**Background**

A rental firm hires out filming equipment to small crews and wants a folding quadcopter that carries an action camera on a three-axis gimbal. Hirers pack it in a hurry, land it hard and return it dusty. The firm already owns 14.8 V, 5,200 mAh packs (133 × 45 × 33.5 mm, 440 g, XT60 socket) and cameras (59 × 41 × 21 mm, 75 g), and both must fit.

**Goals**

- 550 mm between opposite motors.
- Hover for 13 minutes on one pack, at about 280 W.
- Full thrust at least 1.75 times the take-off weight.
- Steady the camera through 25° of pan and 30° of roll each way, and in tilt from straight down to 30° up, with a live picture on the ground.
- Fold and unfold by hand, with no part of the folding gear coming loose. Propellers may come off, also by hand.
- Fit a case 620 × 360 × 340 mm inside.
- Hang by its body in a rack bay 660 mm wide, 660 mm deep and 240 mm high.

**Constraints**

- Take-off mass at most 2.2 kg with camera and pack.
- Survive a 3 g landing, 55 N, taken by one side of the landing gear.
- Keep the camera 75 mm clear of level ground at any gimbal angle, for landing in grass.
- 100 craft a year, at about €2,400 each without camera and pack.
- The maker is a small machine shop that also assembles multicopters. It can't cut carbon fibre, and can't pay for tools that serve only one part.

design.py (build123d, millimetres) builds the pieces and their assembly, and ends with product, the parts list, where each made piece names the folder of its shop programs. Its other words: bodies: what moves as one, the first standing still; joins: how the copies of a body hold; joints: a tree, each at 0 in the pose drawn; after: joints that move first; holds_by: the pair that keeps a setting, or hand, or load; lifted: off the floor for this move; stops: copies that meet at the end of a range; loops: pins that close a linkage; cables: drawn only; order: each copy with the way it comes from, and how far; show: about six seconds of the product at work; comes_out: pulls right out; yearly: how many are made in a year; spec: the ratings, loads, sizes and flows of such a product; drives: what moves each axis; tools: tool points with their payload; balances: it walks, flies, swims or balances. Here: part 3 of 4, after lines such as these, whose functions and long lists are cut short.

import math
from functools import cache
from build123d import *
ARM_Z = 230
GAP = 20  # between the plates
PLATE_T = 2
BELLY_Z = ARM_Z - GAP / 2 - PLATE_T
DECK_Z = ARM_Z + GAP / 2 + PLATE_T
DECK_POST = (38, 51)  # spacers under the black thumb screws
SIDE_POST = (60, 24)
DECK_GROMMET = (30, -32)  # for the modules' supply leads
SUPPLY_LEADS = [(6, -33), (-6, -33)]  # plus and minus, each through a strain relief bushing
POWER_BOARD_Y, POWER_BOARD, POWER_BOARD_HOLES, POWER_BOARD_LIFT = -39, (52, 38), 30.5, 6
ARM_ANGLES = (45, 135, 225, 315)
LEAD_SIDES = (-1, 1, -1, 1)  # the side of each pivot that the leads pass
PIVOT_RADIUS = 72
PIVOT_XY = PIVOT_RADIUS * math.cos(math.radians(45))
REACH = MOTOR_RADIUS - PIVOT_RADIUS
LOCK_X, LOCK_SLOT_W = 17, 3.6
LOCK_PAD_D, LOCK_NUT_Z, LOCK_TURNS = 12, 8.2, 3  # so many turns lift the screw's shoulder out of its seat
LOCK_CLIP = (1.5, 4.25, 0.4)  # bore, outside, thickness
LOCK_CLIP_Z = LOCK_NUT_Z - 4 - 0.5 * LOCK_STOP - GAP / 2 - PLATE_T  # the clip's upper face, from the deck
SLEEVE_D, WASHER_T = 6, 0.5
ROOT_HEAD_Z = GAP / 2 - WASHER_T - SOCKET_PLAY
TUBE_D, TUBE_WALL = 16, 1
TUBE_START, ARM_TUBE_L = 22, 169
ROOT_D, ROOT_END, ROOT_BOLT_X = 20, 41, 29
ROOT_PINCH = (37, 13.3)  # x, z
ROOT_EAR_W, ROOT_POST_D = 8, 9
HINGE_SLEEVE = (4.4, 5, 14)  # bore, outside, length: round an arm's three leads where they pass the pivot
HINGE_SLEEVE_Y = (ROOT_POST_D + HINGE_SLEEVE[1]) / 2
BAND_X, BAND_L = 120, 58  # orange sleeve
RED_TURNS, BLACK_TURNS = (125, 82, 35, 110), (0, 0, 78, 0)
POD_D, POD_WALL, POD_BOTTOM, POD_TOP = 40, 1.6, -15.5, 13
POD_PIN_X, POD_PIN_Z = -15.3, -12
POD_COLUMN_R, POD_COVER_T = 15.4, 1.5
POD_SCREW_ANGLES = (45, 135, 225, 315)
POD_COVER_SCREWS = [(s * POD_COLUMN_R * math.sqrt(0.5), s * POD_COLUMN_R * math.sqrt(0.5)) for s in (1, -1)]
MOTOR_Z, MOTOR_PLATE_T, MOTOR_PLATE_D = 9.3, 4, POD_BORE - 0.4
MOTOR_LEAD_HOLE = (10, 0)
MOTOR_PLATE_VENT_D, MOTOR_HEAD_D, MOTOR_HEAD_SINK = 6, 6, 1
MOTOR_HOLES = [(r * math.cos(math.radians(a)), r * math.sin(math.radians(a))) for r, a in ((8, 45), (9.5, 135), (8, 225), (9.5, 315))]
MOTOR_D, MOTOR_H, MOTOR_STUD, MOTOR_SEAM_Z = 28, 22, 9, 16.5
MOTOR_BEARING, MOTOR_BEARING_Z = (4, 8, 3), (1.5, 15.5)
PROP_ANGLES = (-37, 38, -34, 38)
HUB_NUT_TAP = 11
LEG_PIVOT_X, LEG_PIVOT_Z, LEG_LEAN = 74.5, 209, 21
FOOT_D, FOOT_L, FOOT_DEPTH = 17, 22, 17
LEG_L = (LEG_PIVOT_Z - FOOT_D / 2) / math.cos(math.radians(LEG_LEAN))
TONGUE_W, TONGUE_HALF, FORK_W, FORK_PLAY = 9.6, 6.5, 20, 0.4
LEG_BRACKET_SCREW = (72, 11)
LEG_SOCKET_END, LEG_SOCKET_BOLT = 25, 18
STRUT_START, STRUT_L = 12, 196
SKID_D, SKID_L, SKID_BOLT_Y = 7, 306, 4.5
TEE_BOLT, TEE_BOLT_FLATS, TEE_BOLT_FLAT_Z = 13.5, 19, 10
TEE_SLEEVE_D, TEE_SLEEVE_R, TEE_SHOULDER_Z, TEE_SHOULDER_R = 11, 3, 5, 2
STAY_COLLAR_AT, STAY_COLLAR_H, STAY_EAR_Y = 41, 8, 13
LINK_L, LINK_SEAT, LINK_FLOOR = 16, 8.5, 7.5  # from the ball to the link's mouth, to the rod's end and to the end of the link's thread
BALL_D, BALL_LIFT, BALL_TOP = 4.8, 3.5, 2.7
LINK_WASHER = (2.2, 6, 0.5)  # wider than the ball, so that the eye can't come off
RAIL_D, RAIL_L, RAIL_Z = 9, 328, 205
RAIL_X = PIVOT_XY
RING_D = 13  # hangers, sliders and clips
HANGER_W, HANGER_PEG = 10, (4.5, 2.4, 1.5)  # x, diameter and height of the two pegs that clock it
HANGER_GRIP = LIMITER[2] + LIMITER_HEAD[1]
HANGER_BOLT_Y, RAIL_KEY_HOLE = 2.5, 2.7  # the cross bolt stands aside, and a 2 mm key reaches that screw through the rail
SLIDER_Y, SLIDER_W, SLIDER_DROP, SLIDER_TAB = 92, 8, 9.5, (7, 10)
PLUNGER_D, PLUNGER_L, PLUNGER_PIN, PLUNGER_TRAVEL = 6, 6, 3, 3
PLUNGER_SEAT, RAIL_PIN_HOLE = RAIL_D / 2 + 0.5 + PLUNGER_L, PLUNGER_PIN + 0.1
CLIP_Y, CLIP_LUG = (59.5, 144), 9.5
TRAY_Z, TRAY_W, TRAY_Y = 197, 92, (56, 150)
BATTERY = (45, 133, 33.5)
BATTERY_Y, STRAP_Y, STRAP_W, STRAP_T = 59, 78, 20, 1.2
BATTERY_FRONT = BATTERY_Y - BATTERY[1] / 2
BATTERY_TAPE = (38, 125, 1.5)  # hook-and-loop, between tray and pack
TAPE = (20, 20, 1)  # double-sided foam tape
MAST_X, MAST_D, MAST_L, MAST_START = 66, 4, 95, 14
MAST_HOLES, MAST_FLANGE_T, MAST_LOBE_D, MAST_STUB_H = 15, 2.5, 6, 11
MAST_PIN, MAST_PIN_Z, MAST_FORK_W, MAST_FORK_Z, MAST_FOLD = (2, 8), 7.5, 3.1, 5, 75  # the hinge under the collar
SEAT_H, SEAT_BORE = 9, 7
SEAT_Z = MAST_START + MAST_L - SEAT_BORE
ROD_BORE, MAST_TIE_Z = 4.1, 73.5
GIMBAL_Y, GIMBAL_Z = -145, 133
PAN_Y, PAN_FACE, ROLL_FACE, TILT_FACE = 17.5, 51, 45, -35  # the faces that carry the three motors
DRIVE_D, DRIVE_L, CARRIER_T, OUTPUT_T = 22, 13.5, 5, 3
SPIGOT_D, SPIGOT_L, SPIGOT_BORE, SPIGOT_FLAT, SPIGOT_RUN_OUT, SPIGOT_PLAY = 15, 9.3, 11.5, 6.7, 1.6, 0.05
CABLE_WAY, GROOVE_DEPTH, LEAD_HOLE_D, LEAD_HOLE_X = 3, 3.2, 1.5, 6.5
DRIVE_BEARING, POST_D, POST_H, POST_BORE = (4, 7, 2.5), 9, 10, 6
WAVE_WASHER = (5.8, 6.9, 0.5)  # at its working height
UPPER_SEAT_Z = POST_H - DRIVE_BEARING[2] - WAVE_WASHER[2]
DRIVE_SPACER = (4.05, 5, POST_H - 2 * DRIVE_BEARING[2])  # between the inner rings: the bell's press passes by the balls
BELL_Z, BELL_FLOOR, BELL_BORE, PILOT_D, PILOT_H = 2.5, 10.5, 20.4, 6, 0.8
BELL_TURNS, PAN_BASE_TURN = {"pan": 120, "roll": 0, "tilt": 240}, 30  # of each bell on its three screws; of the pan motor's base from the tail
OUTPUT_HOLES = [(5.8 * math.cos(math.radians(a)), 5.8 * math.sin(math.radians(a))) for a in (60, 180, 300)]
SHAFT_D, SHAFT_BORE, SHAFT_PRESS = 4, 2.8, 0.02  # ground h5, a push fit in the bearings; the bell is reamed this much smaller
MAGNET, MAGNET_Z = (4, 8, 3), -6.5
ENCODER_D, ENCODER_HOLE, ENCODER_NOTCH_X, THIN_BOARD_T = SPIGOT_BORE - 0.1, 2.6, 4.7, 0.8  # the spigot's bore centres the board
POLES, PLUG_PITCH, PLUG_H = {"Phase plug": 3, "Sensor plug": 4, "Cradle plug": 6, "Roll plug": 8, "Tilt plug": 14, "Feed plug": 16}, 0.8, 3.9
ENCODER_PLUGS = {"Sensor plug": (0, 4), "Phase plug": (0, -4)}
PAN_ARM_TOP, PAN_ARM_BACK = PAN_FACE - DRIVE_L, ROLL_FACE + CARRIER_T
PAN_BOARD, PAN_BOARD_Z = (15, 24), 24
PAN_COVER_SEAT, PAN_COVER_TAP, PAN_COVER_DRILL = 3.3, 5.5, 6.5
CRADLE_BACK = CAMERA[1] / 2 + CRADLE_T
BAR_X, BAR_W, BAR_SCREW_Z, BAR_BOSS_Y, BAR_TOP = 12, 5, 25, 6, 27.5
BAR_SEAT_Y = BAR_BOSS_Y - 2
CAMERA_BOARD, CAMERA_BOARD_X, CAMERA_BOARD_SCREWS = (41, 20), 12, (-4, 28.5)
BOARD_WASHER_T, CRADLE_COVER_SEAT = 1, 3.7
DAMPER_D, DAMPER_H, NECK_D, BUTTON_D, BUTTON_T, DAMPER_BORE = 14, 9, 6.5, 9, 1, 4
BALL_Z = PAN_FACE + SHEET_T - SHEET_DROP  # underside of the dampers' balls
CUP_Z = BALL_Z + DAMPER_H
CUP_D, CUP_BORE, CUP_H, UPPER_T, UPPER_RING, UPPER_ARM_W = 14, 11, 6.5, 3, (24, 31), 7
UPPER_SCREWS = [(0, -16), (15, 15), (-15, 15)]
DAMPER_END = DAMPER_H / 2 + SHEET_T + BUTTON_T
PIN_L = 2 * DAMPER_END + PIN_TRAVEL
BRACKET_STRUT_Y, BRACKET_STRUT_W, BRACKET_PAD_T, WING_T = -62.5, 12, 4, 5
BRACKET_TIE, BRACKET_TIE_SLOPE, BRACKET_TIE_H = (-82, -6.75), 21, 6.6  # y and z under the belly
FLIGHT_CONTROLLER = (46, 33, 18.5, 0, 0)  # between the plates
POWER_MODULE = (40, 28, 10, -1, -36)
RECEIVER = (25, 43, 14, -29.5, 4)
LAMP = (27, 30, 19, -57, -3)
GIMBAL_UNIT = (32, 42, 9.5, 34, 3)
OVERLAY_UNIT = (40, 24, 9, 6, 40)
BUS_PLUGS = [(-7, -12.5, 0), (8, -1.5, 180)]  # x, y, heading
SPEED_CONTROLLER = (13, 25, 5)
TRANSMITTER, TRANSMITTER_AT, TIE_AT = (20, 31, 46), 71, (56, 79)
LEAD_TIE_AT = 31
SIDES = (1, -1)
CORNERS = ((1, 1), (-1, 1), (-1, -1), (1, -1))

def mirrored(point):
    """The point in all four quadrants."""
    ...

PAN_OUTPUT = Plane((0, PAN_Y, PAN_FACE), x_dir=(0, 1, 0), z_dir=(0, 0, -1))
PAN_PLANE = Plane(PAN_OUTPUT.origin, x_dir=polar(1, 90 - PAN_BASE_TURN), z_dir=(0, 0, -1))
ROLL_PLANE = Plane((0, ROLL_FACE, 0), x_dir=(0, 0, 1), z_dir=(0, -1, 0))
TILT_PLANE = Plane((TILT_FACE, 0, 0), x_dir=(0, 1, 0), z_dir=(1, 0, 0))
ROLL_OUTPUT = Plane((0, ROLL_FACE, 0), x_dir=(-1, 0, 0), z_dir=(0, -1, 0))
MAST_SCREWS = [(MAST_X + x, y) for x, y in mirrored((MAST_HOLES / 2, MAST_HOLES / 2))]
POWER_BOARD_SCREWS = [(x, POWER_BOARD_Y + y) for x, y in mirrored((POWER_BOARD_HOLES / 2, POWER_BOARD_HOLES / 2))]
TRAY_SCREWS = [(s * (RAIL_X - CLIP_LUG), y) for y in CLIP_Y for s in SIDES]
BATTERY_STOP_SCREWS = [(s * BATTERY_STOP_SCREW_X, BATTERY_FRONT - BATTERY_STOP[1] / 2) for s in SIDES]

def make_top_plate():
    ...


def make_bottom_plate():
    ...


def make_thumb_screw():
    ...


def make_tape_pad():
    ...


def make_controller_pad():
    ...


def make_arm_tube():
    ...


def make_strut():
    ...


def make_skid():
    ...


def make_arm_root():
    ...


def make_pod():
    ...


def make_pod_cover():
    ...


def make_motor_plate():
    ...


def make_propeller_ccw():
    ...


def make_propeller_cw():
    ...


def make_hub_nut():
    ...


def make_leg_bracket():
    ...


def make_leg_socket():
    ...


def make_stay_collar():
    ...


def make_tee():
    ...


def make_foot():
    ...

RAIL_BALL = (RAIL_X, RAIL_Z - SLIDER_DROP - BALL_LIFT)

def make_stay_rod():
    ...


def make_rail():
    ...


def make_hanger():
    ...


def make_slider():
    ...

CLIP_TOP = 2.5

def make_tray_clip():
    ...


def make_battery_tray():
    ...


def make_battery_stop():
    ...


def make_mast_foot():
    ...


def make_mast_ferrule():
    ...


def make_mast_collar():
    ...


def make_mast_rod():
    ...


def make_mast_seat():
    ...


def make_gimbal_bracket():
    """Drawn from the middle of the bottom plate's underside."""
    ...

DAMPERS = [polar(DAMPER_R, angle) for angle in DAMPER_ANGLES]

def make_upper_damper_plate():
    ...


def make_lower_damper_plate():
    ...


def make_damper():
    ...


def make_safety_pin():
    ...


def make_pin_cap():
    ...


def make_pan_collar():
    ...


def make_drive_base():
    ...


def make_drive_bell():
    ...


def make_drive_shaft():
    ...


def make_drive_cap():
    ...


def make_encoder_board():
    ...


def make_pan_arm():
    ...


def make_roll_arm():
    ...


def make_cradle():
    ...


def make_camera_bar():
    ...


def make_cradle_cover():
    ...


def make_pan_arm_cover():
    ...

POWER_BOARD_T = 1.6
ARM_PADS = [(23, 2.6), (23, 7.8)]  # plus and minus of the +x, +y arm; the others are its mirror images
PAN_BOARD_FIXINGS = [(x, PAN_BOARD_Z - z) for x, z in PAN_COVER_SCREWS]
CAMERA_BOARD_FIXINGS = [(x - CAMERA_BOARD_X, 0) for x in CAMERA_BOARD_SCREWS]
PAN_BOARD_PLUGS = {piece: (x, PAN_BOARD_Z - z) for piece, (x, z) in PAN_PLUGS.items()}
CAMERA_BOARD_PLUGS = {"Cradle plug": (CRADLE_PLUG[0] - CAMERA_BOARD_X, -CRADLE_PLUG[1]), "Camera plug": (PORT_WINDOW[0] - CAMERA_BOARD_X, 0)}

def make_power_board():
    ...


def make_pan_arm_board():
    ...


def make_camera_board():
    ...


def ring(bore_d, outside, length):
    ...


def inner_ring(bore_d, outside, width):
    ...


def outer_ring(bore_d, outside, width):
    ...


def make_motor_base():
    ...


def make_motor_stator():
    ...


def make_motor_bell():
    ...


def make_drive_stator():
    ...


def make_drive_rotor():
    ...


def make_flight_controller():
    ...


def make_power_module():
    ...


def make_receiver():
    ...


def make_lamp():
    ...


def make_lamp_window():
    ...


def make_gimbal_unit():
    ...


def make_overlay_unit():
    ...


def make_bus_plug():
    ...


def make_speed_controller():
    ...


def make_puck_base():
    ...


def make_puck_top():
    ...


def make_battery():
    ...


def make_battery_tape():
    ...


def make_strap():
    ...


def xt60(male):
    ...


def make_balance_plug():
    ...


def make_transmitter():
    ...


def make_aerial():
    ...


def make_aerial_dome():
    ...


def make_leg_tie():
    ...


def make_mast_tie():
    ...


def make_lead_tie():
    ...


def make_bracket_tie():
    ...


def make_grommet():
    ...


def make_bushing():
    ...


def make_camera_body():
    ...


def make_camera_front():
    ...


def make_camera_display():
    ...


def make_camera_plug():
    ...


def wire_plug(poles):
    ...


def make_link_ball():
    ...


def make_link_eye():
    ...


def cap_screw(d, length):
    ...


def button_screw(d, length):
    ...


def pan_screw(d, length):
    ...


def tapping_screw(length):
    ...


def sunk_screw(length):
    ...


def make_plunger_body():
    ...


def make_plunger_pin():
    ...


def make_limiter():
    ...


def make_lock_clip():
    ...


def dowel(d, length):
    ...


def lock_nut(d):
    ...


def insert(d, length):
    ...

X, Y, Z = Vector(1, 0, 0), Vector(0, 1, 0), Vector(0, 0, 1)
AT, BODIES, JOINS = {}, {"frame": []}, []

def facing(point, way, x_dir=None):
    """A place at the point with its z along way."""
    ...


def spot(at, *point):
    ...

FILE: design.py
def heading(at, way):
    return [round(v, 4) for v in (at * Pos(way)).position - at.position]


def last(piece):
    return f"{piece}-{len(AT[piece])}"


def place(piece, at, body="frame"):
    AT.setdefault(piece, []).append(at)
    BODIES.setdefault(body, []).append(last(piece))
    return last(piece)


def fit(piece, at, body="frame", way=Z, travel=30, **held):
    """Places a copy and gives its step: it comes from way, in its own axes. held names its joins: glue="Pod" is to the last pod."""
    name = place(piece, at, body)
    for how, others in held.items():
        JOINS.extend([name, other if other[-1].isdigit() else last(other), how] for other in ([others] if isinstance(others, str) else others))
    return [{"put": [name], "from": heading(at, way), "travel": travel}]


def unit(at, parts, way=Z, travel=30):
    """The parts (piece, place, body) of one bought unit go in together."""
    return [{"put": [place(piece, at * own, body) for piece, own, body in parts], "from": heading(at, way), "travel": travel}]


def group(name, steps, way, travel):
    return [{"group": name, "steps": steps}, {"put": ["@" + name], "from": list(way), "travel": travel}]


def bolt(piece, nut_piece, at, grip, body="frame"):
    """A screw with its head at the place, and its nut grip further on."""
    return fit(piece, at, body, travel=grip + 12) + fit(nut_piece, at * facing((0, 0, -grip), -Z), body, travel=10)


def taped(piece, at, ground, body="frame"):
    return fit("Tape pad", at, body, glue=ground) + fit(piece, at * Pos(0, 0, TAPE[2]), body, glue="Tape pad")


ARMS = [Rot(0, 0, angle) * Pos(PIVOT_RADIUS, 0, ARM_Z) for angle in ARM_ANGLES]
PODS = [arm * Pos(REACH, 0, 0) for arm in ARMS]
HANDS = ("CCW", "CW", "CCW", "CW")
HIPS = [Rot(0, 0, turn) * Pos(LEG_PIVOT_X, 0, LEG_PIVOT_Z) for turn in (0, 180)]
LEGS = [hip * Rot(0, -LEG_LEAN, 0) for hip in HIPS]
GIMBAL = Pos(0, GIMBAL_Y, GIMBAL_Z)
DRIVES = {"pan": GIMBAL * Location(PAN_PLANE), "roll": GIMBAL * Location(ROLL_PLANE), "tilt": GIMBAL * Location(TILT_PLANE)}
OUTPUTS = {"pan": GIMBAL * Location(PAN_OUTPUT), "roll": GIMBAL * Location(ROLL_OUTPUT), "tilt": DRIVES["tilt"]}  # turned to the link that each drives
MAST = Pos(MAST_X, 0, DECK_Z)
FLOOR_Z = BELLY_Z + PLATE_T
POWER_BOARD_Z = FLOOR_Z + POWER_BOARD_LIFT
BATTERY_Z = TRAY_Z - BATTERY_TAPE[2] - BATTERY[2] / 2
SUPPLY_PLUG = facing((-3, -34, 130), (0, 1, 0.3), X)
BATTERY_PLUG = SUPPLY_PLUG * Pos(0, 0, -24) * Rot(180, 0, 0)
BALANCE_PLUG = Pos(14, -28, 146)
TRANSMITTER_PLACE = LEGS[0] * Pos(-TUBE_D / 2, 0, -TRANSMITTER_AT)
PUCK_Z = SEAT_Z + SEAT_H + TAPE[2]


def on_rail(side, y):
    """A place on a rail's axis, with its x outward."""
    return Pos(side * RAIL_X, y, RAIL_Z) * Rot(0, 0, 90 - 90 * side)


def build_belly():
    steps = fit("Bottom plate", Pos(0, 0, BELLY_Z))
    for x, y in SUPPLY_LEADS:
        steps += fit("Lead bushing", facing((x, y, BELLY_Z), -Z, X), snap="Bottom plate")
    for k, hip in enumerate(HIPS, 1):
        inner = fit("Leg bracket", hip)
        seats = [hip * Pos(LEG_BRACKET_SCREW[0] - LEG_PIVOT_X, s * LEG_BRACKET_SCREW[1], BELLY_Z - LEG_PIVOT_Z) for s in SIDES]
        for seat in seats:
            inner += fit("Insert M3", seat, press="Leg bracket")
        steps += group(f"leg bracket {k}", inner, -Z, 30)
        for seat in seats:
            steps += fit("Screw M3x6", seat * Pos(0, 0, PLATE_T))
    for x, y in POWER_BOARD_SCREWS:
        steps += fit("Board spacer", Pos(x, y, FLOOR_Z))
    steps += fit("Power board", Pos(0, POWER_BOARD_Y, POWER_BOARD_Z))
    for x, y in POWER_BOARD_SCREWS:
        steps += bolt("Screw M3x16", "Lock nut M3", facing((x, y, BELLY_Z), -Z), POWER_BOARD_Z + POWER_BOARD_T - BELLY_Z)
    steps += fit("Gimbal bracket", Pos(0, 0, BELLY_Z), way=-Z)
    steps += bolt("Screw M3x12", "Lock nut M3", facing((0, BRACKET_STRUT_Y, BELLY_Z - BRACKET_PAD_T), -Z), BRACKET_PAD_T + PLATE_T)
    for x, y in mirrored(DECK_POST) + mirrored(SIDE_POST):
        steps += fit("Spacer", Pos(x, y, FLOOR_Z))
        wing = y == -DECK_POST[1]
        steps += fit("Screw M3x12" if wing else "Screw M3x6", facing((x, y, BELLY_Z - WING_T * wing), -Z))
    for k, (x, y) in enumerate(mirrored((PIVOT_XY, PIVOT_XY)), 1):  # one screw clamps limiter, plate and an arm's pivot, metal on metal
        inner = fit("Hanger", Pos(x, y, RAIL_Z) * Rot(0, 0, 0 if y > 0 else 180))
        limiter, = fit("Limiter", Pos(x, y, BELLY_Z), press="Hanger")
        inner += [{"put": limiter["put"], "path": [[0, 0, RAIL_Z - BELLY_Z + HANGER_GRIP / 2], [0, 2 * HANGER_W, 0]]}]
        steps += group(f"hanger {k}", inner, -Z, 30) + fit("Pivot sleeve", Pos(x, y, FLOOR_Z))
        steps += fit("Screw M3x12", facing((x, y, BELLY_Z - HANGER_GRIP), -Z))
    return steps + taped("Flight controller", Pos(*FLIGHT_CONTROLLER[3:], FLOOR_Z), "Bottom plate")

def build_rail(k, side):
    """The rail slides into its hangers; clips and sliders are threaded on from the nearer end. Sliders 1 and 2 belong to leg 1."""
    end = lambda y: dict(way=Y * side * math.copysign(1, y), travel=RAIL_L / 2 - abs(y) + 15)
    outside = lambda x, y: on_rail(side, y) * facing((x, 0, 0), X)
    steps = fit("Rail", on_rail(side, 0) * facing((0, -RAIL_L / 2, 0), Y, X), travel=RAIL_L / 2 + PIVOT_XY + 20)
    for s in SIDES:
        steps += bolt("Screw M2x16", "Lock nut M2", outside(RING_D / 2, s * (PIVOT_XY + HANGER_BOLT_Y)), RING_D)  # a cross pin, drawn up only snug
    steps += fit("Tray clip", on_rail(side, CLIP_Y[0]), clamp="Rail", **end(CLIP_Y[0]))
    for n, s in enumerate(SIDES, 2 * k - 1):
        y, body = s * side * SLIDER_Y, f"slider {n}"
        at = on_rail(side, y)
        inner = fit("Slider", at, body) + fit("Insert M2", at * facing((0, 0, -SLIDER_DROP), -Z), body, press="Slider")
        inner += fit("Insert M6", outside(PLUNGER_SEAT, y), body, travel=10, press="Slider")
        steps += group(body, inner, Y * s * side, end(y)["travel"])
        steps += unit(outside(PLUNGER_SEAT, y), [("Plunger body", Pos(), body), ("Plunger pin", Pos(), f"slider lock {n}")], travel=15)
    return steps + fit("Tray clip", on_rail(side, CLIP_Y[1]), clamp="Rail", **end(CLIP_Y[1]))


def build_arm(k, arm, pod, hand):
    body, rotor, motor = f"arm {k}", f"rotor {k}", pod * Pos(0, 0, MOTOR_Z)
    along = lambda x: arm * facing((x, 0, 0), X, -Z)
    steps = fit("Arm tube", along(TUBE_START), body)
    if arm.position.Y < 0:
        steps += fit("Orange sleeve", along(BAND_X), body, travel=80, glue="Arm tube")  # shrunk on with hot air
    steps += fit("Pod", pod, body, X, glue="Arm tube")
    steps += fit("Tapping screw", pod * facing((POD_PIN_X, 0, POD_PIN_Z), -Z), body)
    inner = fit("Motor plate", motor * Pos(0, 0, -MOTOR_PLATE_T), body)
    inner += fit("Motor lead sleeve", motor * Pos(*MOTOR_LEAD_HOLE, -MOTOR_PLATE_T), body, glue="Motor plate")
    bearings = [(piece, Pos(0, 0, z), on) for z in MOTOR_BEARING_Z for piece, on in (("Motor bearing outer", body), ("Motor bearing inner", rotor))]
    inner += unit(motor, [(f"Motor base {hand}", Pos(), body), (f"Motor stator {hand}", Pos(), body), (f"Motor bell {hand}", Pos(), rotor),
                          *[(f"{piece} {hand}", own, on) for piece, own, on in bearings]])
    for x, y in MOTOR_HOLES:
        inner += fit("Screw M3x6", motor * facing((x, y, MOTOR_HEAD_SINK - MOTOR_PLATE_T), -Z), body)
    steps += group(f"motor {k}", inner, Z, 30)
    for angle in POD_SCREW_ANGLES:
        steps += fit("Pan screw M2x5", pod * Rot(0, 0, angle) * facing((POD_D / 2, 0, MOTOR_Z - MOTOR_PLATE_T / 2), X), body, travel=10)
    cover = pod * Pos(0, 0, POD_BOTTOM)
    inner = fit("Pod cover", cover, body) + fit("Controller pad", cover * Pos(0, 0, POD_COVER_T), body, glue="Pod cover")
    inner += fit("Speed controller", cover * Pos(0, 0, POD_COVER_T + TAPE[2]), body, glue="Controller pad")
    steps += group(f"pod cover {k}", inner, -Z, 20)
    for x, y in POD_COVER_SCREWS:
        steps += fit("Tapping screw", cover * facing((x, y, 0), -Z), body)
    steps += fit("Arm root", arm, body, -X, clamp="Arm tube")
    nut, = fit("Lock nut M3", arm * facing((LOCK_X, 0, LOCK_NUT_Z), -Z, Y), body, glue="Arm root")
    steps += [{"put": nut["put"], "path": [[0, 0, -LOCK_NUT_Z + 2], [-3 * v for v in heading(arm, X)], [25 * v for v in heading(arm, Y)]]}]  # through the fork
    steps += bolt("Screw M2.5x25", "Lock nut M2.5", arm * facing((ROOT_BOLT_X, ROOT_D / 2 - 0.5, 0), Y), ROOT_D - 1, body)
    steps += bolt("Screw M2.5x12", "Lock nut M2.5", arm * facing((ROOT_PINCH[0], ROOT_EAR_W / 2, ROOT_PINCH[1]), Y), ROOT_EAR_W, body)
    steps += fit("Hinge sleeve", arm * facing((-HINGE_SLEEVE[2] / 2, LEAD_SIDES[k - 1] * HINGE_SLEEVE_Y, 0), X), body, -Z)  # shrunk on the leads
    steps = fit("Pivot washer", arm * Pos(0, 0, -GAP / 2)) + group(body, steps, Z, 40)
    return steps + fit("Pivot washer", arm * Pos(0, 0, ROOT_HEAD_Z))


def build_deck():
    inner = fit("Top plate", Pos(0, 0, DECK_Z - PLATE_T)) + fit("Grommet", Pos(*DECK_GROMMET, DECK_Z), snap="Top plate") + fit("Mast foot", MAST)
    for x, y in MAST_SCREWS:
        inner += bolt("Screw M2.5x8", "Lock nut M2.5", Pos(x, y, DECK_Z + MAST_FLANGE_T), MAST_FLANGE_T + PLATE_T)
    steps = group("deck", inner, Z, 40)
    for x, y in mirrored(SIDE_POST):
        steps += fit("Screw M3x6", Pos(x, y, DECK_Z))
    for k, (arm, post) in enumerate(zip(ARMS, mirrored(DECK_POST))):
        steps += fit("Screw M3x6", arm * Pos(0, 0, DECK_Z - ARM_Z))
        steps += fit("Deck screw", Pos(*post, DECK_Z) * Rot(0, 0, BLACK_TURNS[k]))
        steps += fit("Lock screw", arm * Pos(LOCK_X, 0, DECK_Z - ARM_Z) * Rot(0, 0, RED_TURNS[k] - ARM_ANGLES[k]), f"lock {k + 1}")
        clip = arm * facing((LOCK_X, 0, DECK_Z - ARM_Z + LOCK_CLIP_Z - LOCK_CLIP[2]), Z, Y * LEAD_SIDES[k])
        steps += fit("Lock clip", clip, f"lock {k + 1}", -X, snap="Lock screw")  # through the fork, from the side without leads
    for piece, module in (("Power module", POWER_MODULE), ("Receiver", RECEIVER), ("Gimbal unit", GIMBAL_UNIT), ("Overlay unit", OVERLAY_UNIT)):
        steps += taped(piece, Pos(*module[3:], DECK_Z), "Top plate")
    lamp = Pos(*LAMP[3:], DECK_Z)
    steps += fit("Tape pad", lamp, glue="Top plate") + unit(lamp * Pos(0, 0, TAPE[2]), [("Lamp", Pos(), "frame"), ("Lamp window", Pos(), "frame")])
    JOINS.append(["Lamp-1", last("Tape pad"), "glue"])
    for x, y, turn in BUS_PLUGS:  # each on a strip of thin tape
        steps += fit("Bus plug", Pos(x, y, DECK_Z) * Rot(0, 0, turn), glue="Top plate")
    return steps


def build_mast():
    """The puck is taped on with its arrow forward, and the hinge keeps it so."""
    inner = fit("Mast rod", MAST * Pos(0, 0, MAST_START), "mast") + fit("Mast ferrule", MAST, "mast", -Z, glue="Mast rod")
    steps = group("mast", inner, Z, 30) + fit("Mast pin", MAST * facing((-MAST_PIN[1] / 2, 0, MAST_PIN_Z), X), travel=12, press="Mast foot")
    steps += fit("Mast collar", MAST, "mast collar", travel=SEAT_Z + 15)
    steps += fit("Mast seat", MAST * Pos(0, 0, SEAT_Z), "mast", glue="Mast rod") + fit("Tape pad", MAST * Pos(0, 0, SEAT_Z + SEAT_H), "mast", glue="Mast seat")
    steps += unit(MAST * Pos(0, 0, PUCK_Z), [("Puck base", Pos(), "mast"), ("Puck top", Pos(), "mast")])
    JOINS.extend([["Puck base-1", last("Tape pad"), "glue"], [place("Mast tie", MAST * Pos(0, 0, MAST_TIE_Z), "mast"), "Mast rod-1", "tie"]])
    return steps + [{"put": ["Mast tie-1"], "in_place": "tied"}]


def stay_ends(k, s):
    """The places of a stay's two balls, on leg k and on its slider; each ball's z points to its screw's head."""
    turn = Rot(0, 0, 180 * (k - 1))
    return (LEGS[k - 1] * facing((-BALL_LIFT, s * STAY_EAR_Y, -STAY_COLLAR_AT), -X), turn * facing((RAIL_BALL[0], s * SLIDER_Y, RAIL_BALL[1]), -Z))


def build_leg(k, hip, leg):
    """The links are screwed onto the stays to such a length that the leg lies on its stop when the sliders are pinned."""
    body, tee = f"leg {k}", leg * Pos(0, 0, -LEG_L)
    steps = fit("Strut", leg * facing((0, 0, -STRUT_START), -Z, X), body)
    steps += fit("Stay collar", leg * Pos(0, 0, -STAY_COLLAR_AT), body, travel=50, glue="Strut")
    for s in SIDES:
        steps += fit("Insert M2", leg * facing((0, s * STAY_EAR_Y, -STAY_COLLAR_AT), -X), body, press="Stay collar")
    steps += fit("Leg socket", leg, body, glue="Strut") + fit("Tee", tee, body, -Z, glue="Strut")
    for z, grip in ((LEG_SOCKET_BOLT, ROOT_D - 1), (LEG_L - TEE_BOLT, TEE_BOLT_FLATS)):
        steps += bolt("Screw M2.5x25", "Lock nut M2.5", leg * facing((grip / 2, 0, -z), X), grip, body)
    steps += fit("Skid", tee * facing((0, -SKID_L / 2, 0), Y, X), body, travel=SKID_L / 2 + 20)
    for s in SIDES:
        steps += bolt("Screw M2x14", "Lock nut M2", tee * facing((TEE_SLEEVE_D / 2, s * SKID_BOLT_Y, 0), X), TEE_SLEEVE_D, body)
        steps += fit("Foot", tee * facing((0, s * (SKID_L / 2 - FOOT_DEPTH), 0), Y * s), body, press="Skid")
    steps = group(body, steps, heading(leg, -Z), 30)
    steps += bolt("Screw M3x25", "Lock nut M3", hip * facing((0, -FORK_W / 2, 0), -Y), FORK_W)
    for n, s in enumerate(SIDES, 2 * k - 1):
        stay, balls = f"stay {n}", stay_ends(k, s)
        way = (balls[1].position - balls[0].position).normalized()
        inner = fit("Stay rod", facing(balls[0].position + way * LINK_SEAT, way), stay)
        for ball, inward, owner in zip(balls, (way, -way), (body, f"slider {n}")):
            axis = Vector(heading(ball, Z))
            eye = facing(ball.position, axis - inward * axis.dot(inward), inward)
            inner += unit(eye, [("Link eye", Pos(), stay), ("Link ball", eye.inverse() * ball, owner)], -X, 15)
        steps += group(stay, inner, (Vector(heading(balls[0], Z)) - Z * 0.6).normalized(), 12)
        for ball, owner, piece in zip(balls, (body, f"slider {n}"), ("Screw M2x10", "Screw M2x14")):  # the longer one keys the slider to its rail
            steps += fit("Link washer", ball * Pos(0, 0, BALL_TOP), owner, travel=12) + fit(piece, ball * Pos(0, 0, BALL_TOP + LINK_WASHER[2]), owner, travel=16)
    return steps


def fitted_board(board, at, body, plugs, way, **held):
    """A board with the plugs (piece, own place) that are soldered to it."""
    steps = fit(board, at, body, **held)
    for piece, own in plugs:
        steps += fit(piece, at * own, body, travel=10, solder=board)
    return group(last(board).lower(), steps, heading(at, way), 20)


def build_drive(axis, parent, way):
    """One gimbal motor, up to its encoder board. The shaft stands on its collar while the bell is pressed on."""
    at, output, width = DRIVES[axis], OUTPUTS[axis], DRIVE_BEARING[2]
    bearing = [("Drive bearing outer", Pos(), parent), ("Drive bearing inner", Pos(), axis)]
    steps = fit("Drive base", at, parent) + fit("Stator lead sleeve", at * Pos(LEAD_HOLE_X, 0, 0), parent, glue="Drive base")
    steps += fit("Drive stator", at, parent, glue="Drive base") + unit(at, bearing, -Z, 15)
    JOINS.append([last("Drive bearing outer"), last("Drive base"), "glue"])
    steps += fit("Drive shaft", at, axis, -Z) + fit("Shaft sleeve", at * Pos(0, 0, MAGNET_Z), axis, glue="Drive shaft")
    steps += fit("Drive spacer", at * Pos(0, 0, width), axis) + fit("Wave washer", at * Pos(0, 0, UPPER_SEAT_Z), parent)
    steps += unit(at * Pos(0, 0, POST_H - width), bearing, Z, 15) + fit("Drive shim", at * Pos(0, 0, POST_H), axis)
    bell = fit("Drive bell", output * Rot(0, 0, BELL_TURNS[axis]), axis, press="Drive shaft")
    bell += fit("Drive rotor", at * Pos(0, 0, BELL_FLOOR - 7), axis, -Z, glue="Drive bell")
    steps += group(f"{axis} bell", bell, heading(at, Z), 20)
    steps += fit("Sensor magnet", at * Pos(0, 0, MAGNET_Z), axis, -Z, glue="Drive shaft")
    plugs = [(piece, facing((x, y, 0), -Z, X * y)) for piece, (x, y) in ENCODER_PLUGS.items()]
    steps += fitted_board("Encoder board", at * Pos(0, 0, -SPIGOT_L), parent, plugs, -Z, glue="Drive base")
    steps = group(f"{axis} motor", steps, way, 30)
    for x, y in OUTPUT_HOLES:
        steps += fit("Sunk screw M2x6", output * Pos(x, y, DRIVE_L + OUTPUT_T), axis, travel=8)
    return steps


def cover_up(board, plugs, cover, body, at, screws, seat, screw_piece):
    """A board on two washers, under a cover; at is the board's place on the link's face."""
    steps = [step for x, y in screws for step in fit("Board washer", at * Pos(x, y), body)]
    steps += fitted_board(board, at * Pos(0, 0, BOARD_WASHER_T), body, plugs, Z) + fit(cover, GIMBAL, body, Y)
    return steps + [step for x, y in screws for step in fit(screw_piece, at * Pos(x, y, seat), body)]


CAMERA_BOARD_PLACE = GIMBAL * facing((CAMERA_BOARD_X, CRADLE_BACK, 0), Y, X)
BRACKET_TIE_PLACE = facing((0, BRACKET_TIE[0], BELLY_Z + BRACKET_TIE[1]), -Y.rotate(Axis.X, BRACKET_TIE_SLOPE), X)
PAN_BOARD_PLACE = GIMBAL * facing((0, PAN_ARM_BACK, PAN_BOARD_Z), Y, X)


def build_gimbal():
    """Each strand is plugged in at its outer end, threaded through the shafts with its other end bare, and then pressed into its plug."""
    cap = lambda axis, parent: fit("Drive cap", DRIVES[axis] * Pos(0, 0, -CARRIER_T), parent, -Z, 20)
    steps = fit("Cradle", GIMBAL, "tilt") + build_drive("tilt", "roll", -X)
    plugs = [("Cradle plug", Pos(*CAMERA_BOARD_PLUGS["Cradle plug"], THIN_BOARD_T)), ("Camera plug", facing(CAMERA_BOARD_PLUGS["Camera plug"], -Z, X))]
    steps += cover_up("Camera board", plugs, "Cradle cover", "tilt", CAMERA_BOARD_PLACE, CAMERA_BOARD_FIXINGS, CRADLE_COVER_SEAT, "Pan screw M2x6")
    steps += group("roll link", fit("Roll arm", GIMBAL, "roll") + build_drive("roll", "pan", Y), -X, 15) + cap("tilt", "roll")
    steps += group("pan link", fit("Pan arm", GIMBAL, "pan") + build_drive("pan", "frame", Z), Y, 60) + cap("roll", "pan")
    plugs = [(piece, facing(point, -Z, Y)) for piece, point in PAN_BOARD_PLUGS.items()]
    steps += cover_up("Pan arm board", plugs, "Pan arm cover", "pan", PAN_BOARD_PLACE, PAN_BOARD_FIXINGS, PAN_COVER_SEAT, "Pan screw M2x8")
    hub = GIMBAL * Pos(0, PAN_Y, 0)
    inner = fit("Lower damper plate", hub * Pos(0, 0, PAN_FACE))
    for x, y in DAMPERS:
        inner += fit("Damper", hub * Pos(x, y, BALL_Z + DAMPER_H / 2), snap="Lower damper plate")
    inner += fit("Upper damper plate", hub * Pos(0, 0, CUP_Z), snap=[f"Damper-{n}" for n in range(1, 5)])
    for n, (x, y) in zip((1, 3), DAMPERS[::2]):
        pin = hub * Pos(x, y, BALL_Z + DAMPER_H / 2 + DAMPER_END - PIN_L)  # it hangs by its cap, and leaves the damper free to stretch
        inner += fit("Safety pin", pin, way=-Z) + fit("Pin cap", pin * Pos(0, 0, PIN_L), rests=f"Damper-{n}")
    steps += group("damper mount", inner, Z, 30)
    steps += fit("Pan collar", DRIVES["pan"] * Pos(0, 0, -CARRIER_T), way=-Z) + cap("pan", "frame")
    steps = group("gimbal", steps, -Z, 60)
    for x, y in UPPER_SCREWS:
        steps += fit("Pan screw M2x5", hub * Pos(x, y, CUP_Z + CUP_H + 2))
    JOINS.append([place("Bracket tie", BRACKET_TIE_PLACE), "Gimbal bracket-1", "tie"])
    steps += [{"put": ["Bracket tie-1"], "in_place": "tied"}]
    steps += unit(GIMBAL, [(piece, Pos(), "tilt") for piece in ("Camera body", "Camera front", "Camera display")], -Y, 40)
    JOINS.append(["Camera display-1", "Camera body-1", "glue"])
    steps += fit("Camera bar", GIMBAL, "tilt", -Y)
    return steps + [step for s in SIDES for step in fit("Screw M2x6", GIMBAL * facing((BAR_X, BAR_SEAT_Y, s * BAR_SCREW_Z), -Y), "tilt")]


def build_payload():
    steps = fit("Battery tray", Pos(0, 0, TRAY_Z)) + fit("Battery stop", Pos(0, BATTERY_FRONT, TRAY_Z), way=-Z)
    for x, y in BATTERY_STOP_SCREWS:
        steps += fit("Tapping screw", Pos(x, y, TRAY_Z + PLATE_T))
    steps = group("tray", steps, -Z, 15)
    for x, y in TRAY_SCREWS:
        steps += fit("Lock nut M2.5", Pos(x, y, RAIL_Z + CLIP_TOP), way=Y.rotate(Axis.Z, math.copysign(30, x))) + fit("Screw M2.5x14", facing((x, y, TRAY_Z), -Z))
    steps += fit("Battery tape", facing((0, BATTERY_Y, TRAY_Z), -Z, X), glue="Battery tray")  # its loop half stays on the pack
    steps += fit("Battery", Pos(0, BATTERY_Y, BATTERY_Z), way=-Z, travel=40)
    strap = place("Battery strap", Pos(0, STRAP_Y, BATTERY_Z - BATTERY[2] / 2))
    JOINS.extend([strap, other, "tie"] for other in ("Battery-1", "Battery tray-1"))  # drawn tight and closed by its hooks and loops
    steps += [{"put": [strap], "in_place": "tied"}]
    steps += fit("Supply plug", SUPPLY_PLUG, way=-Y) + fit("Balance plug", BALANCE_PLUG, way=-Z)
    steps += fit("Battery plug", BATTERY_PLUG, travel=10, press="Supply plug")  # held by its sprung contacts, and pulled by hand
    steps += unit(TRANSMITTER_PLACE, [("Transmitter", Pos(), "leg 1"), *[(piece, Pos(-13.5, 9, -TRANSMITTER[2] / 2 - 4), "leg 1") for piece in ("Aerial", "Aerial dome")]], -X, 25)
    for u in TIE_AT:
        tie = place("Leg tie", LEGS[0] * Pos(0, 0, -u), "leg 1")
        JOINS.extend([tie, other, "tie"] for other in ("Strut-1", "Transmitter-1"))
        steps += [{"put": [tie], "in_place": "tied"}]
    JOINS.append([place("Lead tie", LEGS[0] * Pos(0, 0, -LEAD_TIE_AT), "leg 1"), "Strut-1", "tie"])
    return steps + [{"put": ["Lead tie-1"], "in_place": "tied"}]


def build_propeller(k, pod, hand):
    at = Pos(spot(pod, 0, 0, MOTOR_Z + MOTOR_H)) * Rot(0, 0, PROP_ANGLES[k - 1])
    return unit(at, [(f"{piece} {hand}", Pos(), f"rotor {k}") for piece in ("Hub nut", "Propeller")], travel=20)


ORDER = build_belly()
for k, side in enumerate(SIDES, 1):
    ORDER += build_rail(k, side)
for k, (arm, pod, hand) in enumerate(zip(ARMS, PODS, HANDS), 1):
    ORDER += build_arm(k, arm, pod, hand)
ORDER += build_deck() + build_mast()
for k, (hip, leg) in enumerate(zip(HIPS, LEGS), 1):
    ORDER += build_leg(k, hip, leg)
ORDER += build_gimbal() + build_payload()
for k, (pod, hand) in enumerate(zip(PODS, HANDS), 1):
    ORDER += build_propeller(k, pod, hand)

if __name__ == "__main__":
    assembly = Compound(children=[
        *[at * make_top_plate() for at in AT["Top plate"]],  # Top plate
        *[at * make_bottom_plate() for at in AT["Bottom plate"]],  # Bottom plate
        *[at * make_battery_tray() for at in AT["Battery tray"]],  # Battery tray
        *[at * make_arm_tube() for at in AT["Arm tube"]],  # Arm tube
        *[at * make_strut() for at in AT["Strut"]],  # Strut
        *[at * make_skid() for at in AT["Skid"]],  # Skid
        *[at * make_rail() for at in AT["Rail"]],  # Rail
        *[at * make_stay_rod() for at in AT["Stay rod"]],  # Stay rod
        *[at * make_mast_rod() for at in AT["Mast rod"]],  # Mast rod
        *[at * make_arm_root() for at in AT["Arm root"]],  # Arm root
        *[at * make_pod() for at in AT["Pod"]],  # Pod
        *[at * make_pod_cover() for at in AT["Pod cover"]],  # Pod cover
        *[at * make_motor_plate() for at in AT["Motor plate"]],  # Motor plate
        *[at * make_propeller_ccw() for at in AT["Propeller CCW"]],  # Propeller CCW
        *[at * make_propeller_cw() for at in AT["Propeller CW"]],  # Propeller CW
        *[at * make_leg_bracket() for at in AT["Leg bracket"]],  # Leg bracket
        *[at * make_leg_socket() for at in AT["Leg socket"]],  # Leg socket
        *[at * make_stay_collar() for at in AT["Stay collar"]],  # Stay collar
        *[at * make_tee() for at in AT["Tee"]],  # Tee
        *[at * make_foot() for at in AT["Foot"]],  # Foot
        *[at * make_hanger() for at in AT["Hanger"]],  # Hanger
        *[at * make_slider() for at in AT["Slider"]],  # Slider
        *[at * make_tray_clip() for at in AT["Tray clip"]],  # Tray clip
        *[at * make_battery_stop() for at in AT["Battery stop"]],  # Battery stop
        *[at * make_mast_foot() for at in AT["Mast foot"]],  # Mast foot
        *[at * make_mast_ferrule() for at in AT["Mast ferrule"]],  # Mast ferrule
        *[at * make_mast_collar() for at in AT["Mast collar"]],  # Mast collar
        *[at * make_mast_seat() for at in AT["Mast seat"]],  # Mast seat
        *[at * make_gimbal_bracket() for at in AT["Gimbal bracket"]],  # Gimbal bracket
        *[at * make_upper_damper_plate() for at in AT["Upper damper plate"]],  # Upper damper plate
        *[at * make_lower_damper_plate() for at in AT["Lower damper plate"]],  # Lower damper plate
        *[at * make_damper() for at in AT["Damper"]],  # Damper
        *[at * make_safety_pin() for at in AT["Safety pin"]],  # Safety pin
        *[at * make_pin_cap() for at in AT["Pin cap"]],  # Pin cap
        *[at * make_pan_collar() for at in AT["Pan collar"]],  # Pan collar
        *[at * make_drive_base() for at in AT["Drive base"]],  # Drive base
        *[at * make_drive_bell() for at in AT["Drive bell"]],  # Drive bell
        *[at * make_drive_shaft() for at in AT["Drive shaft"]],  # Drive shaft
        *[at * make_drive_cap() for at in AT["Drive cap"]],  # Drive cap
        *[at * make_pan_arm() for at in AT["Pan arm"]],  # Pan arm
        *[at * make_roll_arm() for at in AT["Roll arm"]],  # Roll arm
        *[at * make_cradle() for at in AT["Cradle"]],  # Cradle
        *[at * make_camera_bar() for at in AT["Camera bar"]],  # Camera bar
        *[at * make_cradle_cover() for at in AT["Cradle cover"]],  # Cradle cover
        *[at * make_pan_arm_cover() for at in AT["Pan arm cover"]],  # Pan arm cover
        *[at * make_power_board() for at in AT["Power board"]],  # Power board
        *[at * make_pan_arm_board() for at in AT["Pan arm board"]],  # Pan arm board
        *[at * make_camera_board() for at in AT["Camera board"]],  # Camera board
        *[at * make_encoder_board() for at in AT["Encoder board"]],  # Encoder board
        *[at * make_tape_pad() for at in AT["Tape pad"]],  # Tape pad
        *[at * make_controller_pad() for at in AT["Controller pad"]],  # Controller pad
        *[at * make_speed_controller() for at in AT["Speed controller"]],  # Speed controller
        *[at * make_drive_stator() for at in AT["Drive stator"]],  # Drive stator
        *[at * make_drive_rotor() for at in AT["Drive rotor"]],  # Drive rotor
        *[at * make_flight_controller() for at in AT["Flight controller"]],  # Flight controller
        *[at * make_power_module() for at in AT["Power module"]],  # Power module
        *[at * make_receiver() for at in AT["Receiver"]],  # Receiver
        *[at * make_gimbal_unit() for at in AT["Gimbal unit"]],  # Gimbal unit
        *[at * make_overlay_unit() for at in AT["Overlay unit"]],  # Overlay unit
        *[at * make_lamp() for at in AT["Lamp"]],  # Lamp
        *[at * make_lamp_window() for at in AT["Lamp window"]],  # Lamp window
        *[at * make_bus_plug() for at in AT["Bus plug"]],  # Bus plug
        *[at * make_puck_base() for at in AT["Puck base"]],  # Puck base
        *[at * make_puck_top() for at in AT["Puck top"]],  # Puck top
        *[at * make_battery() for at in AT["Battery"]],  # Battery
        *[at * make_balance_plug() for at in AT["Balance plug"]],  # Balance plug
        *[at * make_transmitter() for at in AT["Transmitter"]],  # Transmitter
        *[at * make_aerial() for at in AT["Aerial"]],  # Aerial
        *[at * make_aerial_dome() for at in AT["Aerial dome"]],  # Aerial dome
        *[at * make_camera_body() for at in AT["Camera body"]],  # Camera body
        *[at * make_camera_front() for at in AT["Camera front"]],  # Camera front
        *[at * make_camera_display() for at in AT["Camera display"]],  # Camera display
        *[at * make_leg_tie() for at in AT["Leg tie"]],  # Leg tie
        *[at * make_mast_tie() for at in AT["Mast tie"]],  # Mast tie
        *[at * make_lead_tie() for at in AT["Lead tie"]],  # Lead tie
        *[at * make_bracket_tie() for at in AT["Bracket tie"]],  # Bracket tie
        *[at * ring(SHAFT_BORE - 0.3, SHAFT_BORE - 0.04, DRIVE_L - MAGNET_Z) for at in AT["Shaft sleeve"]],  # Shaft sleeve
        *[at * ring(*HINGE_SLEEVE) for at in AT["Hinge sleeve"]],  # Hinge sleeve
        *[at * make_link_eye() for at in AT["Link eye"]],  # Link eye
        *[at * make_link_ball() for at in AT["Link ball"]],  # Link ball
        *[at * ring(*LINK_WASHER) for at in AT["Link washer"]],  # Link washer
        *[at * make_plunger_body() for at in AT["Plunger body"]],  # Plunger body
        *[at * make_plunger_pin() for at in AT["Plunger pin"]],  # Plunger pin
        *[at * make_limiter() for at in AT["Limiter"]],  # Limiter
        *[at * dowel(*MAST_PIN) for at in AT["Mast pin"]],  # Mast pin
        *[at * make_thumb_screw() for at in AT["Lock screw"]],  # Lock screw
        *[at * make_lock_clip() for at in AT["Lock clip"]],  # Lock clip
        *[at * make_thumb_screw() for at in AT["Deck screw"]],  # Deck screw
        *[at * make_hub_nut() for at in AT["Hub nut CCW"]],  # Hub nut CCW
        *[at * make_motor_base() for at in AT["Motor base CCW"]],  # Motor base CCW
        *[at * make_motor_stator() for at in AT["Motor stator CCW"]],  # Motor stator CCW
        *[at * make_motor_bell() for at in AT["Motor bell CCW"]],  # Motor bell CCW
        *[at * outer_ring(*MOTOR_BEARING) for at in AT["Motor bearing outer CCW"]],  # Motor bearing outer CCW
        *[at * inner_ring(*MOTOR_BEARING) for at in AT["Motor bearing inner CCW"]],  # Motor bearing inner CCW
        *[at * make_hub_nut() for at in AT["Hub nut CW"]],  # Hub nut CW
        *[at * make_motor_base() for at in AT["Motor base CW"]],  # Motor base CW
        *[at * make_motor_stator() for at in AT["Motor stator CW"]],  # Motor stator CW
        *[at * make_motor_bell() for at in AT["Motor bell CW"]],  # Motor bell CW
        *[at * outer_ring(*MOTOR_BEARING) for at in AT["Motor bearing outer CW"]],  # Motor bearing outer CW
        *[at * inner_ring(*MOTOR_BEARING) for at in AT["Motor bearing inner CW"]],  # Motor bearing inner CW
        *[at * outer_ring(*DRIVE_BEARING) for at in AT["Drive bearing outer"]],  # Drive bearing outer
        *[at * inner_ring(*DRIVE_BEARING) for at in AT["Drive bearing inner"]],  # Drive bearing inner
        *[at * ring(4.05, 5.2, BELL_FLOOR - POST_H) for at in AT["Drive shim"]],  # Drive shim
        *[at * ring(*DRIVE_SPACER) for at in AT["Drive spacer"]],  # Drive spacer
        *[at * ring(*WAVE_WASHER) for at in AT["Wave washer"]],  # Wave washer
        *[at * ring(*MAGNET) for at in AT["Sensor magnet"]],  # Sensor magnet
        *[at * make_camera_plug() for at in AT["Camera plug"]],  # Camera plug
        *[at * wire_plug(POLES["Phase plug"]) for at in AT["Phase plug"]],  # Phase plug
        *[at * wire_plug(POLES["Sensor plug"]) for at in AT["Sensor plug"]],  # Sensor plug
        *[at * wire_plug(POLES["Cradle plug"]) for at in AT["Cradle plug"]],  # Cradle plug
        *[at * wire_plug(POLES["Roll plug"]) for at in AT["Roll plug"]],  # Roll plug
        *[at * wire_plug(POLES["Tilt plug"]) for at in AT["Tilt plug"]],  # Tilt plug
        *[at * wire_plug(POLES["Feed plug"]) for at in AT["Feed plug"]],  # Feed plug
        *[at * make_strap() for at in AT["Battery strap"]],  # Battery strap
        *[at * make_battery_tape() for at in AT["Battery tape"]],  # Battery tape
        *[at * xt60(False) for at in AT["Battery plug"]],  # Battery plug
        *[at * xt60(True) for at in AT["Supply plug"]],  # Supply plug
        *[at * ring(TUBE_D + 0.04, TUBE_D + 0.6, BAND_L) for at in AT["Orange sleeve"]],  # Orange sleeve
        *[at * ring(3, 6, GAP) for at in AT["Spacer"]],  # Spacer
        *[at * ring(3, SLEEVE_D, GAP) for at in AT["Pivot sleeve"]],  # Pivot sleeve
        *[at * ring(SLEEVE_D + 0.05, 12, WASHER_T) for at in AT["Pivot washer"]],  # Pivot washer
        *[at * make_grommet() for at in AT["Grommet"]],  # Grommet
        *[at * make_bushing() for at in AT["Lead bushing"]],  # Lead bushing
        *[at * ring(MOTOR_PLATE_VENT_D - 1, MOTOR_PLATE_VENT_D, MOTOR_PLATE_T) for at in AT["Motor lead sleeve"]],  # Motor lead sleeve
        *[at * ring(LEAD_HOLE_D - 0.5, LEAD_HOLE_D, 2) for at in AT["Stator lead sleeve"]],  # Stator lead sleeve
        *[at * ring(3.2, 6, POWER_BOARD_LIFT) for at in AT["Board spacer"]],  # Board spacer
        *[at * ring(2.2, 5, BOARD_WASHER_T) for at in AT["Board washer"]],  # Board washer
        *[at * button_screw(3, 6) for at in AT["Screw M3x6"]],  # Screw M3x6
        *[at * button_screw(3, 12) for at in AT["Screw M3x12"]],  # Screw M3x12
        *[at * button_screw(3, 16) for at in AT["Screw M3x16"]],  # Screw M3x16
        *[at * button_screw(3, 25) for at in AT["Screw M3x25"]],  # Screw M3x25
        *[at * cap_screw(2.5, 8) for at in AT["Screw M2.5x8"]],  # Screw M2.5x8
        *[at * button_screw(2.5, 12) for at in AT["Screw M2.5x12"]],  # Screw M2.5x12
        *[at * button_screw(2.5, 14) for at in AT["Screw M2.5x14"]],  # Screw M2.5x14
        *[at * button_screw(2.5, 25) for at in AT["Screw M2.5x25"]],  # Screw M2.5x25
        *[at * cap_screw(2, 6) for at in AT["Screw M2x6"]],  # Screw M2x6
        *[at * cap_screw(2, 10) for at in AT["Screw M2x10"]],  # Screw M2x10
        *[at * cap_screw(2, 14) for at in AT["Screw M2x14"]],  # Screw M2x14
        *[at * cap_screw(2, 16) for at in AT["Screw M2x16"]],  # Screw M2x16

        *[at * pan_screw(2, 5) for at in AT["Pan screw M2x5"]],  # Pan screw M2x5
        *[at * pan_screw(2, 6) for at in AT["Pan screw M2x6"]],  # Pan screw M2x6
        *[at * pan_screw(2, 8) for at in AT["Pan screw M2x8"]],  # Pan screw M2x8
        *[at * sunk_screw(6) for at in AT["Sunk screw M2x6"]],  # Sunk screw M2x6
        *[at * tapping_screw(6.5) for at in AT["Tapping screw"]],  # Tapping screw
        *[at * lock_nut(2) for at in AT["Lock nut M2"]],  # Lock nut M2
        *[at * lock_nut(2.5) for at in AT["Lock nut M2.5"]],  # Lock nut M2.5
        *[at * lock_nut(3) for at in AT["Lock nut M3"]],  # Lock nut M3
        *[at * insert(PLUNGER_D, PLUNGER_L) for at in AT["Insert M6"]],  # Insert M6
        *[at * insert(3, 4) for at in AT["Insert M3"]],  # Insert M3
        *[at * insert(2, 4) for at in AT["Insert M2"]],  # Insert M2
    ])


# ---------------------------------------------------------------- the product

def made(folder, material, finish, **more):
    return {"folder": folder, "material": material, "finish": finish, **more}


def bought(name, material, finish, grams, **more):
    return {"bought": name, "material": material, "finish": finish, "grams": grams, **more}


def thread(male, d, pitch, z0, z1, x=0, y=0):
    return {"male": male, "d": d, "pitch": pitch, "from": [x, y, z0], "to": [x, y, z1]}


def motor_parts(hand, stud):
    name = f"brushless outrunner motor 2212, 920 KV, 14.8 V 15 A, M6 {stud} stud"
    return {
        f"Motor base {hand}": bought(name, "aluminium", "black anodised", 4.5, threads=[thread(False, 3, 0.5, 0, 3.5, x, y) for x, y in MOTOR_HOLES]),
        f"Motor stator {hand}": bought(name, "copper on silicon steel", "copper", 23),
        f"Motor bell {hand}": bought(name, "aluminium and steel", "#303134 anodised", 22, threads=[thread(True, 6, 1, MOTOR_H, MOTOR_H + MOTOR_STUD)]),
        f"Motor bearing outer {hand}": bought(name, "bearing steel", "steel", 0.4),
        f"Motor bearing inner {hand}": bought(name, "bearing steel", "steel", 0.2),
    }


def propeller_parts(hand, nut, dome):
    name = f"self-tightening propeller 9 x 4.5, balanced, for 12,000 rpm, with M6 {nut} hub nut"
    return {f"Propeller {hand}": bought(name, "PA6-GF30", "#f1f1ea plastic", 12),
            f"Hub nut {hand}": bought(name, "aluminium", dome, 2, threads=[thread(False, 6, 1, 0, HUB_NUT_TAP)])}


LAMINATE, NYLON, ALLOY, STRONG_ALLOY = "phenolic laminate", "PA12", "aluminium 6061-T6", "aluminium 7075-T6"
BLACK, ANODISED, BRIGHT = "#1b1c1d plastic", "black anodised", "aluminium"
GIMBAL_MOTOR = "frameless brushless gimbal motor 20 x 7, 12 slots, 14 poles, 12 V 0.4 A"
TRANSMITTER_NAME = "video transmitter 5.8 GHz, 12 V 0.2 A, with cloverleaf aerial"
CAMERA_NAME = "action camera 59 x 41 x 21 with its cell"
LINK_NAME = "ball link 4.8 mm, M3 inside thread"
PLUNGER_NAME = "miniature index plunger M6, pin 3, travel 3, with rest position"

# Supply: the pack's 14.8 V (57 A at full thrust, 19 A in a hover) comes by the XT60 pair, which is the only switch,
#   through two 12 AWG leads, each in a strain relief bushing, to the power board. That feeds, each behind a fuse of its own,
#   - four speed controllers (20 A each, motors 15 A at most) by two 18 AWG wires a tube; three phase leads go on to each stator;
#   - the power module (3 A), whose 5 V 3 A rail feeds puck, overlay unit and the flight controller, and through the latter receiver and lamp;
#   - the gimbal unit (3 A, of which it takes 1.2), whose three drivers feed the gimbal stators (0.4 A each);
#   - its own 12 V regulator (0.5 A), for the video transmitter's 0.2 A.
#   The power module measures the pack: the lamp warns at 14.4 V, and the craft lands itself at 14 V. The pack is charged off the craft, by its balance lead.
# Signals: flight controller to each speed controller by a servo lead; puck to power module; flight controller to gimbal unit by a bus lead,
#   which carries the pilot's tilt command and the craft's attitude; gimbal unit to the pan encoder and, through the pan shaft,
#   to the pan arm board, whose 3.3 V rail feeds the roll and tilt encoders and the camera board's inertial sensor.
#   Video returns the same way, to the overlay unit and on to the transmitter.
# Stop: there are no brakes; the controller cuts the rotors on the stick command, and lands the craft on loss of signal.
# In the gimbal, each 0.9 mm cable is a twisted strand of up to four 32 AWG wires, 0.38 over the insulation, with a plug at each end:
#   16 wires pass the pan shaft, 13 the roll shaft and 6 the tilt shaft, and fill 37% of a sleeve's bore at most.
# A bead of silicone fixes the gimbal's cables in their slots on both sides of each shaft, so that only the length between twists; it isn't drawn
def via(body, at, *points):
    """Points (x, y, z, dx, dy, dz) of a cable, in the axes of a place."""
    return [[body, spot(at, *p[:3]), heading(at, Vector(p[3:]).normalized())] for p in points]


def fixed(*points):
    return via("frame", Pos(), *points)


def cable(d, colour, through):
    return {"d": d, "finish": f"{colour} rubber", "through": through}


def arm_cables(k, arm, pod):
    body, (sx, sy), side = f"arm {k}", CORNERS[k - 1], LEAD_SIDES[k - 1]
    top, board = POD_BOTTOM + POD_COVER_T + TAPE[2] + SPEED_CONTROLLER[2], POWER_BOARD_Z + POWER_BOARD_T

    def onward(y, z, tube_y, tube_z, pod_y):
        """Through the sleeve at the pivot, past the root's lock nut and web, and along the tube."""
        y, half = side * (HINGE_SLEEVE_Y + y), HINGE_SLEEVE[2] / 2
        return (via("frame", arm, (-half - 7, y, 1.5 * z, 1, 0, 0))
                + via(body, arm, (-half, y, z, 1, 0, 0), (half, y, z, 1, 0, 0), *[(x, side * tube_y, tube_z, 1, 0, 0) for x in (TUBE_START - 2, ROOT_END)])
                + via(body, pod, (-13, side * pod_y, 0, 1, 0, 0), (-3, side * pod_y, top, 0, 0, -1)))

    cables = []  # each with a loop between the plates, from which folding draws 7 mm
    for colour, (x, y), s in zip(("red", "black"), ARM_PADS, SIDES):
        start, z = [(sx * x, POWER_BOARD_Y + sy * y, board, sx * 0.6, 0.4, 1)], ARM_Z + 2.6 * s
        start += [(sx * 42, -12, z, 0, 1, 0), (sx * 31, 14, z, 0, 1, 0)] if sy > 0 else [(sx * 34, -28, z, sx, 0.6, 0)]
        cables.append(cable(2, colour, fixed(*start) + onward(-0.4, 1.05 * s, 2.8, 3.5 * s, 2.4 * s)))
    servo = fixed((sx * 21, sy * 9, ARM_Z, sx, 0, 0), (sx * 38, sy * 11, ARM_Z, sx * 0.5, sy, 0), (sx * 37, sy * 23, ARM_Z, 0, sy, 0))
    cables.append(cable(1.2, "#c8641e", servo + onward(1.1, 0, 4.6, 3, 4.2)))
    for y in (-1.5, 0, 1.5):
        cables.append(cable(1.2, "black", via(body, pod, (3.5, 2 * y, top, 0, 0, 1), (9.6, y, MOTOR_Z - MOTOR_PLATE_T, 0, 0, 1), (9.6, y, MOTOR_Z + 4, 0, 0, 1))))
    return cables


STRAND_D, STRAND_PITCH, STRAND_R, SHAFT_LANE = 0.9, 0.95, 2.9, 0.65
LANE_X, LANE_Z = 6.12, -3.25  # the outer layer: along the cap's thread, and over its mouth
# A strand's lane is its layer and its row in a carrier's groove. Two lanes end at the encoder, and four go on through the shaft, to these places in it.
ENCODER_LANES = {(1, 1): "Sensor plug", (1, -1): "Phase plug"}
SHAFT_LANES = {(0, 0): (SHAFT_LANE, 0), (0, 1): (0, SHAFT_LANE), (0, -1): (0, -SHAFT_LANE), (1, 0): (-SHAFT_LANE, 0)}


def in_groove(lane):
    """y and z of a lane, in a motor's axes."""
    return lane[1] * STRAND_PITCH, LANE_Z + lane[0] * STRAND_PITCH


def into_drive(axis, parent, lane):
    """From the carrier's groove through the spigot's slot and the encoder board's notch."""
    (y, z), x = in_groove(lane), LANE_X - lane[0] * STRAND_PITCH
    return via(parent, DRIVES[axis], (12, y, z, -1, 0, 0), (x + STRAND_R, y, z, -1, 0, 0), (x, y, z - STRAND_R, 0, 0, -1), (x, y, -10.5 - lane[0], 0, 0, -1))


def to_encoder(axis, parent, lane):
    x, y = ENCODER_PLUGS[ENCODER_LANES[lane]]
    return into_drive(axis, parent, lane) + via(parent, DRIVES[axis], (3.6, 0.6 * y, -14.3, -1, 0.2 * y, 0), (x + 0.5, y, -SPIGOT_L - PLUG_H, -1, 0.1 * y, 0.8))


def through_drive(axis, parent, lane):
    """Round the loop in the cap, along the hollow shaft, where it twists, and out along the driven link's slot."""
    (x, y), outer, low = SHAFT_LANES[lane], LANE_X - lane[0] * STRAND_PITCH, -10.5 - lane[0]
    out = DRIVE_L + 2.4 - 0.6 * x
    return (into_drive(axis, parent, lane) + via(parent, DRIVES[axis], ((outer + x) / 2, 1.4 * y, low - (outer - x) / 2, -1, 0, 0), (x, y, low, 0, 0, 1))
            + via(axis, OUTPUTS[axis], (x, y, out - STRAND_R, 0, 0, 1), (x + STRAND_R, y, out, 1, 0, 0)))
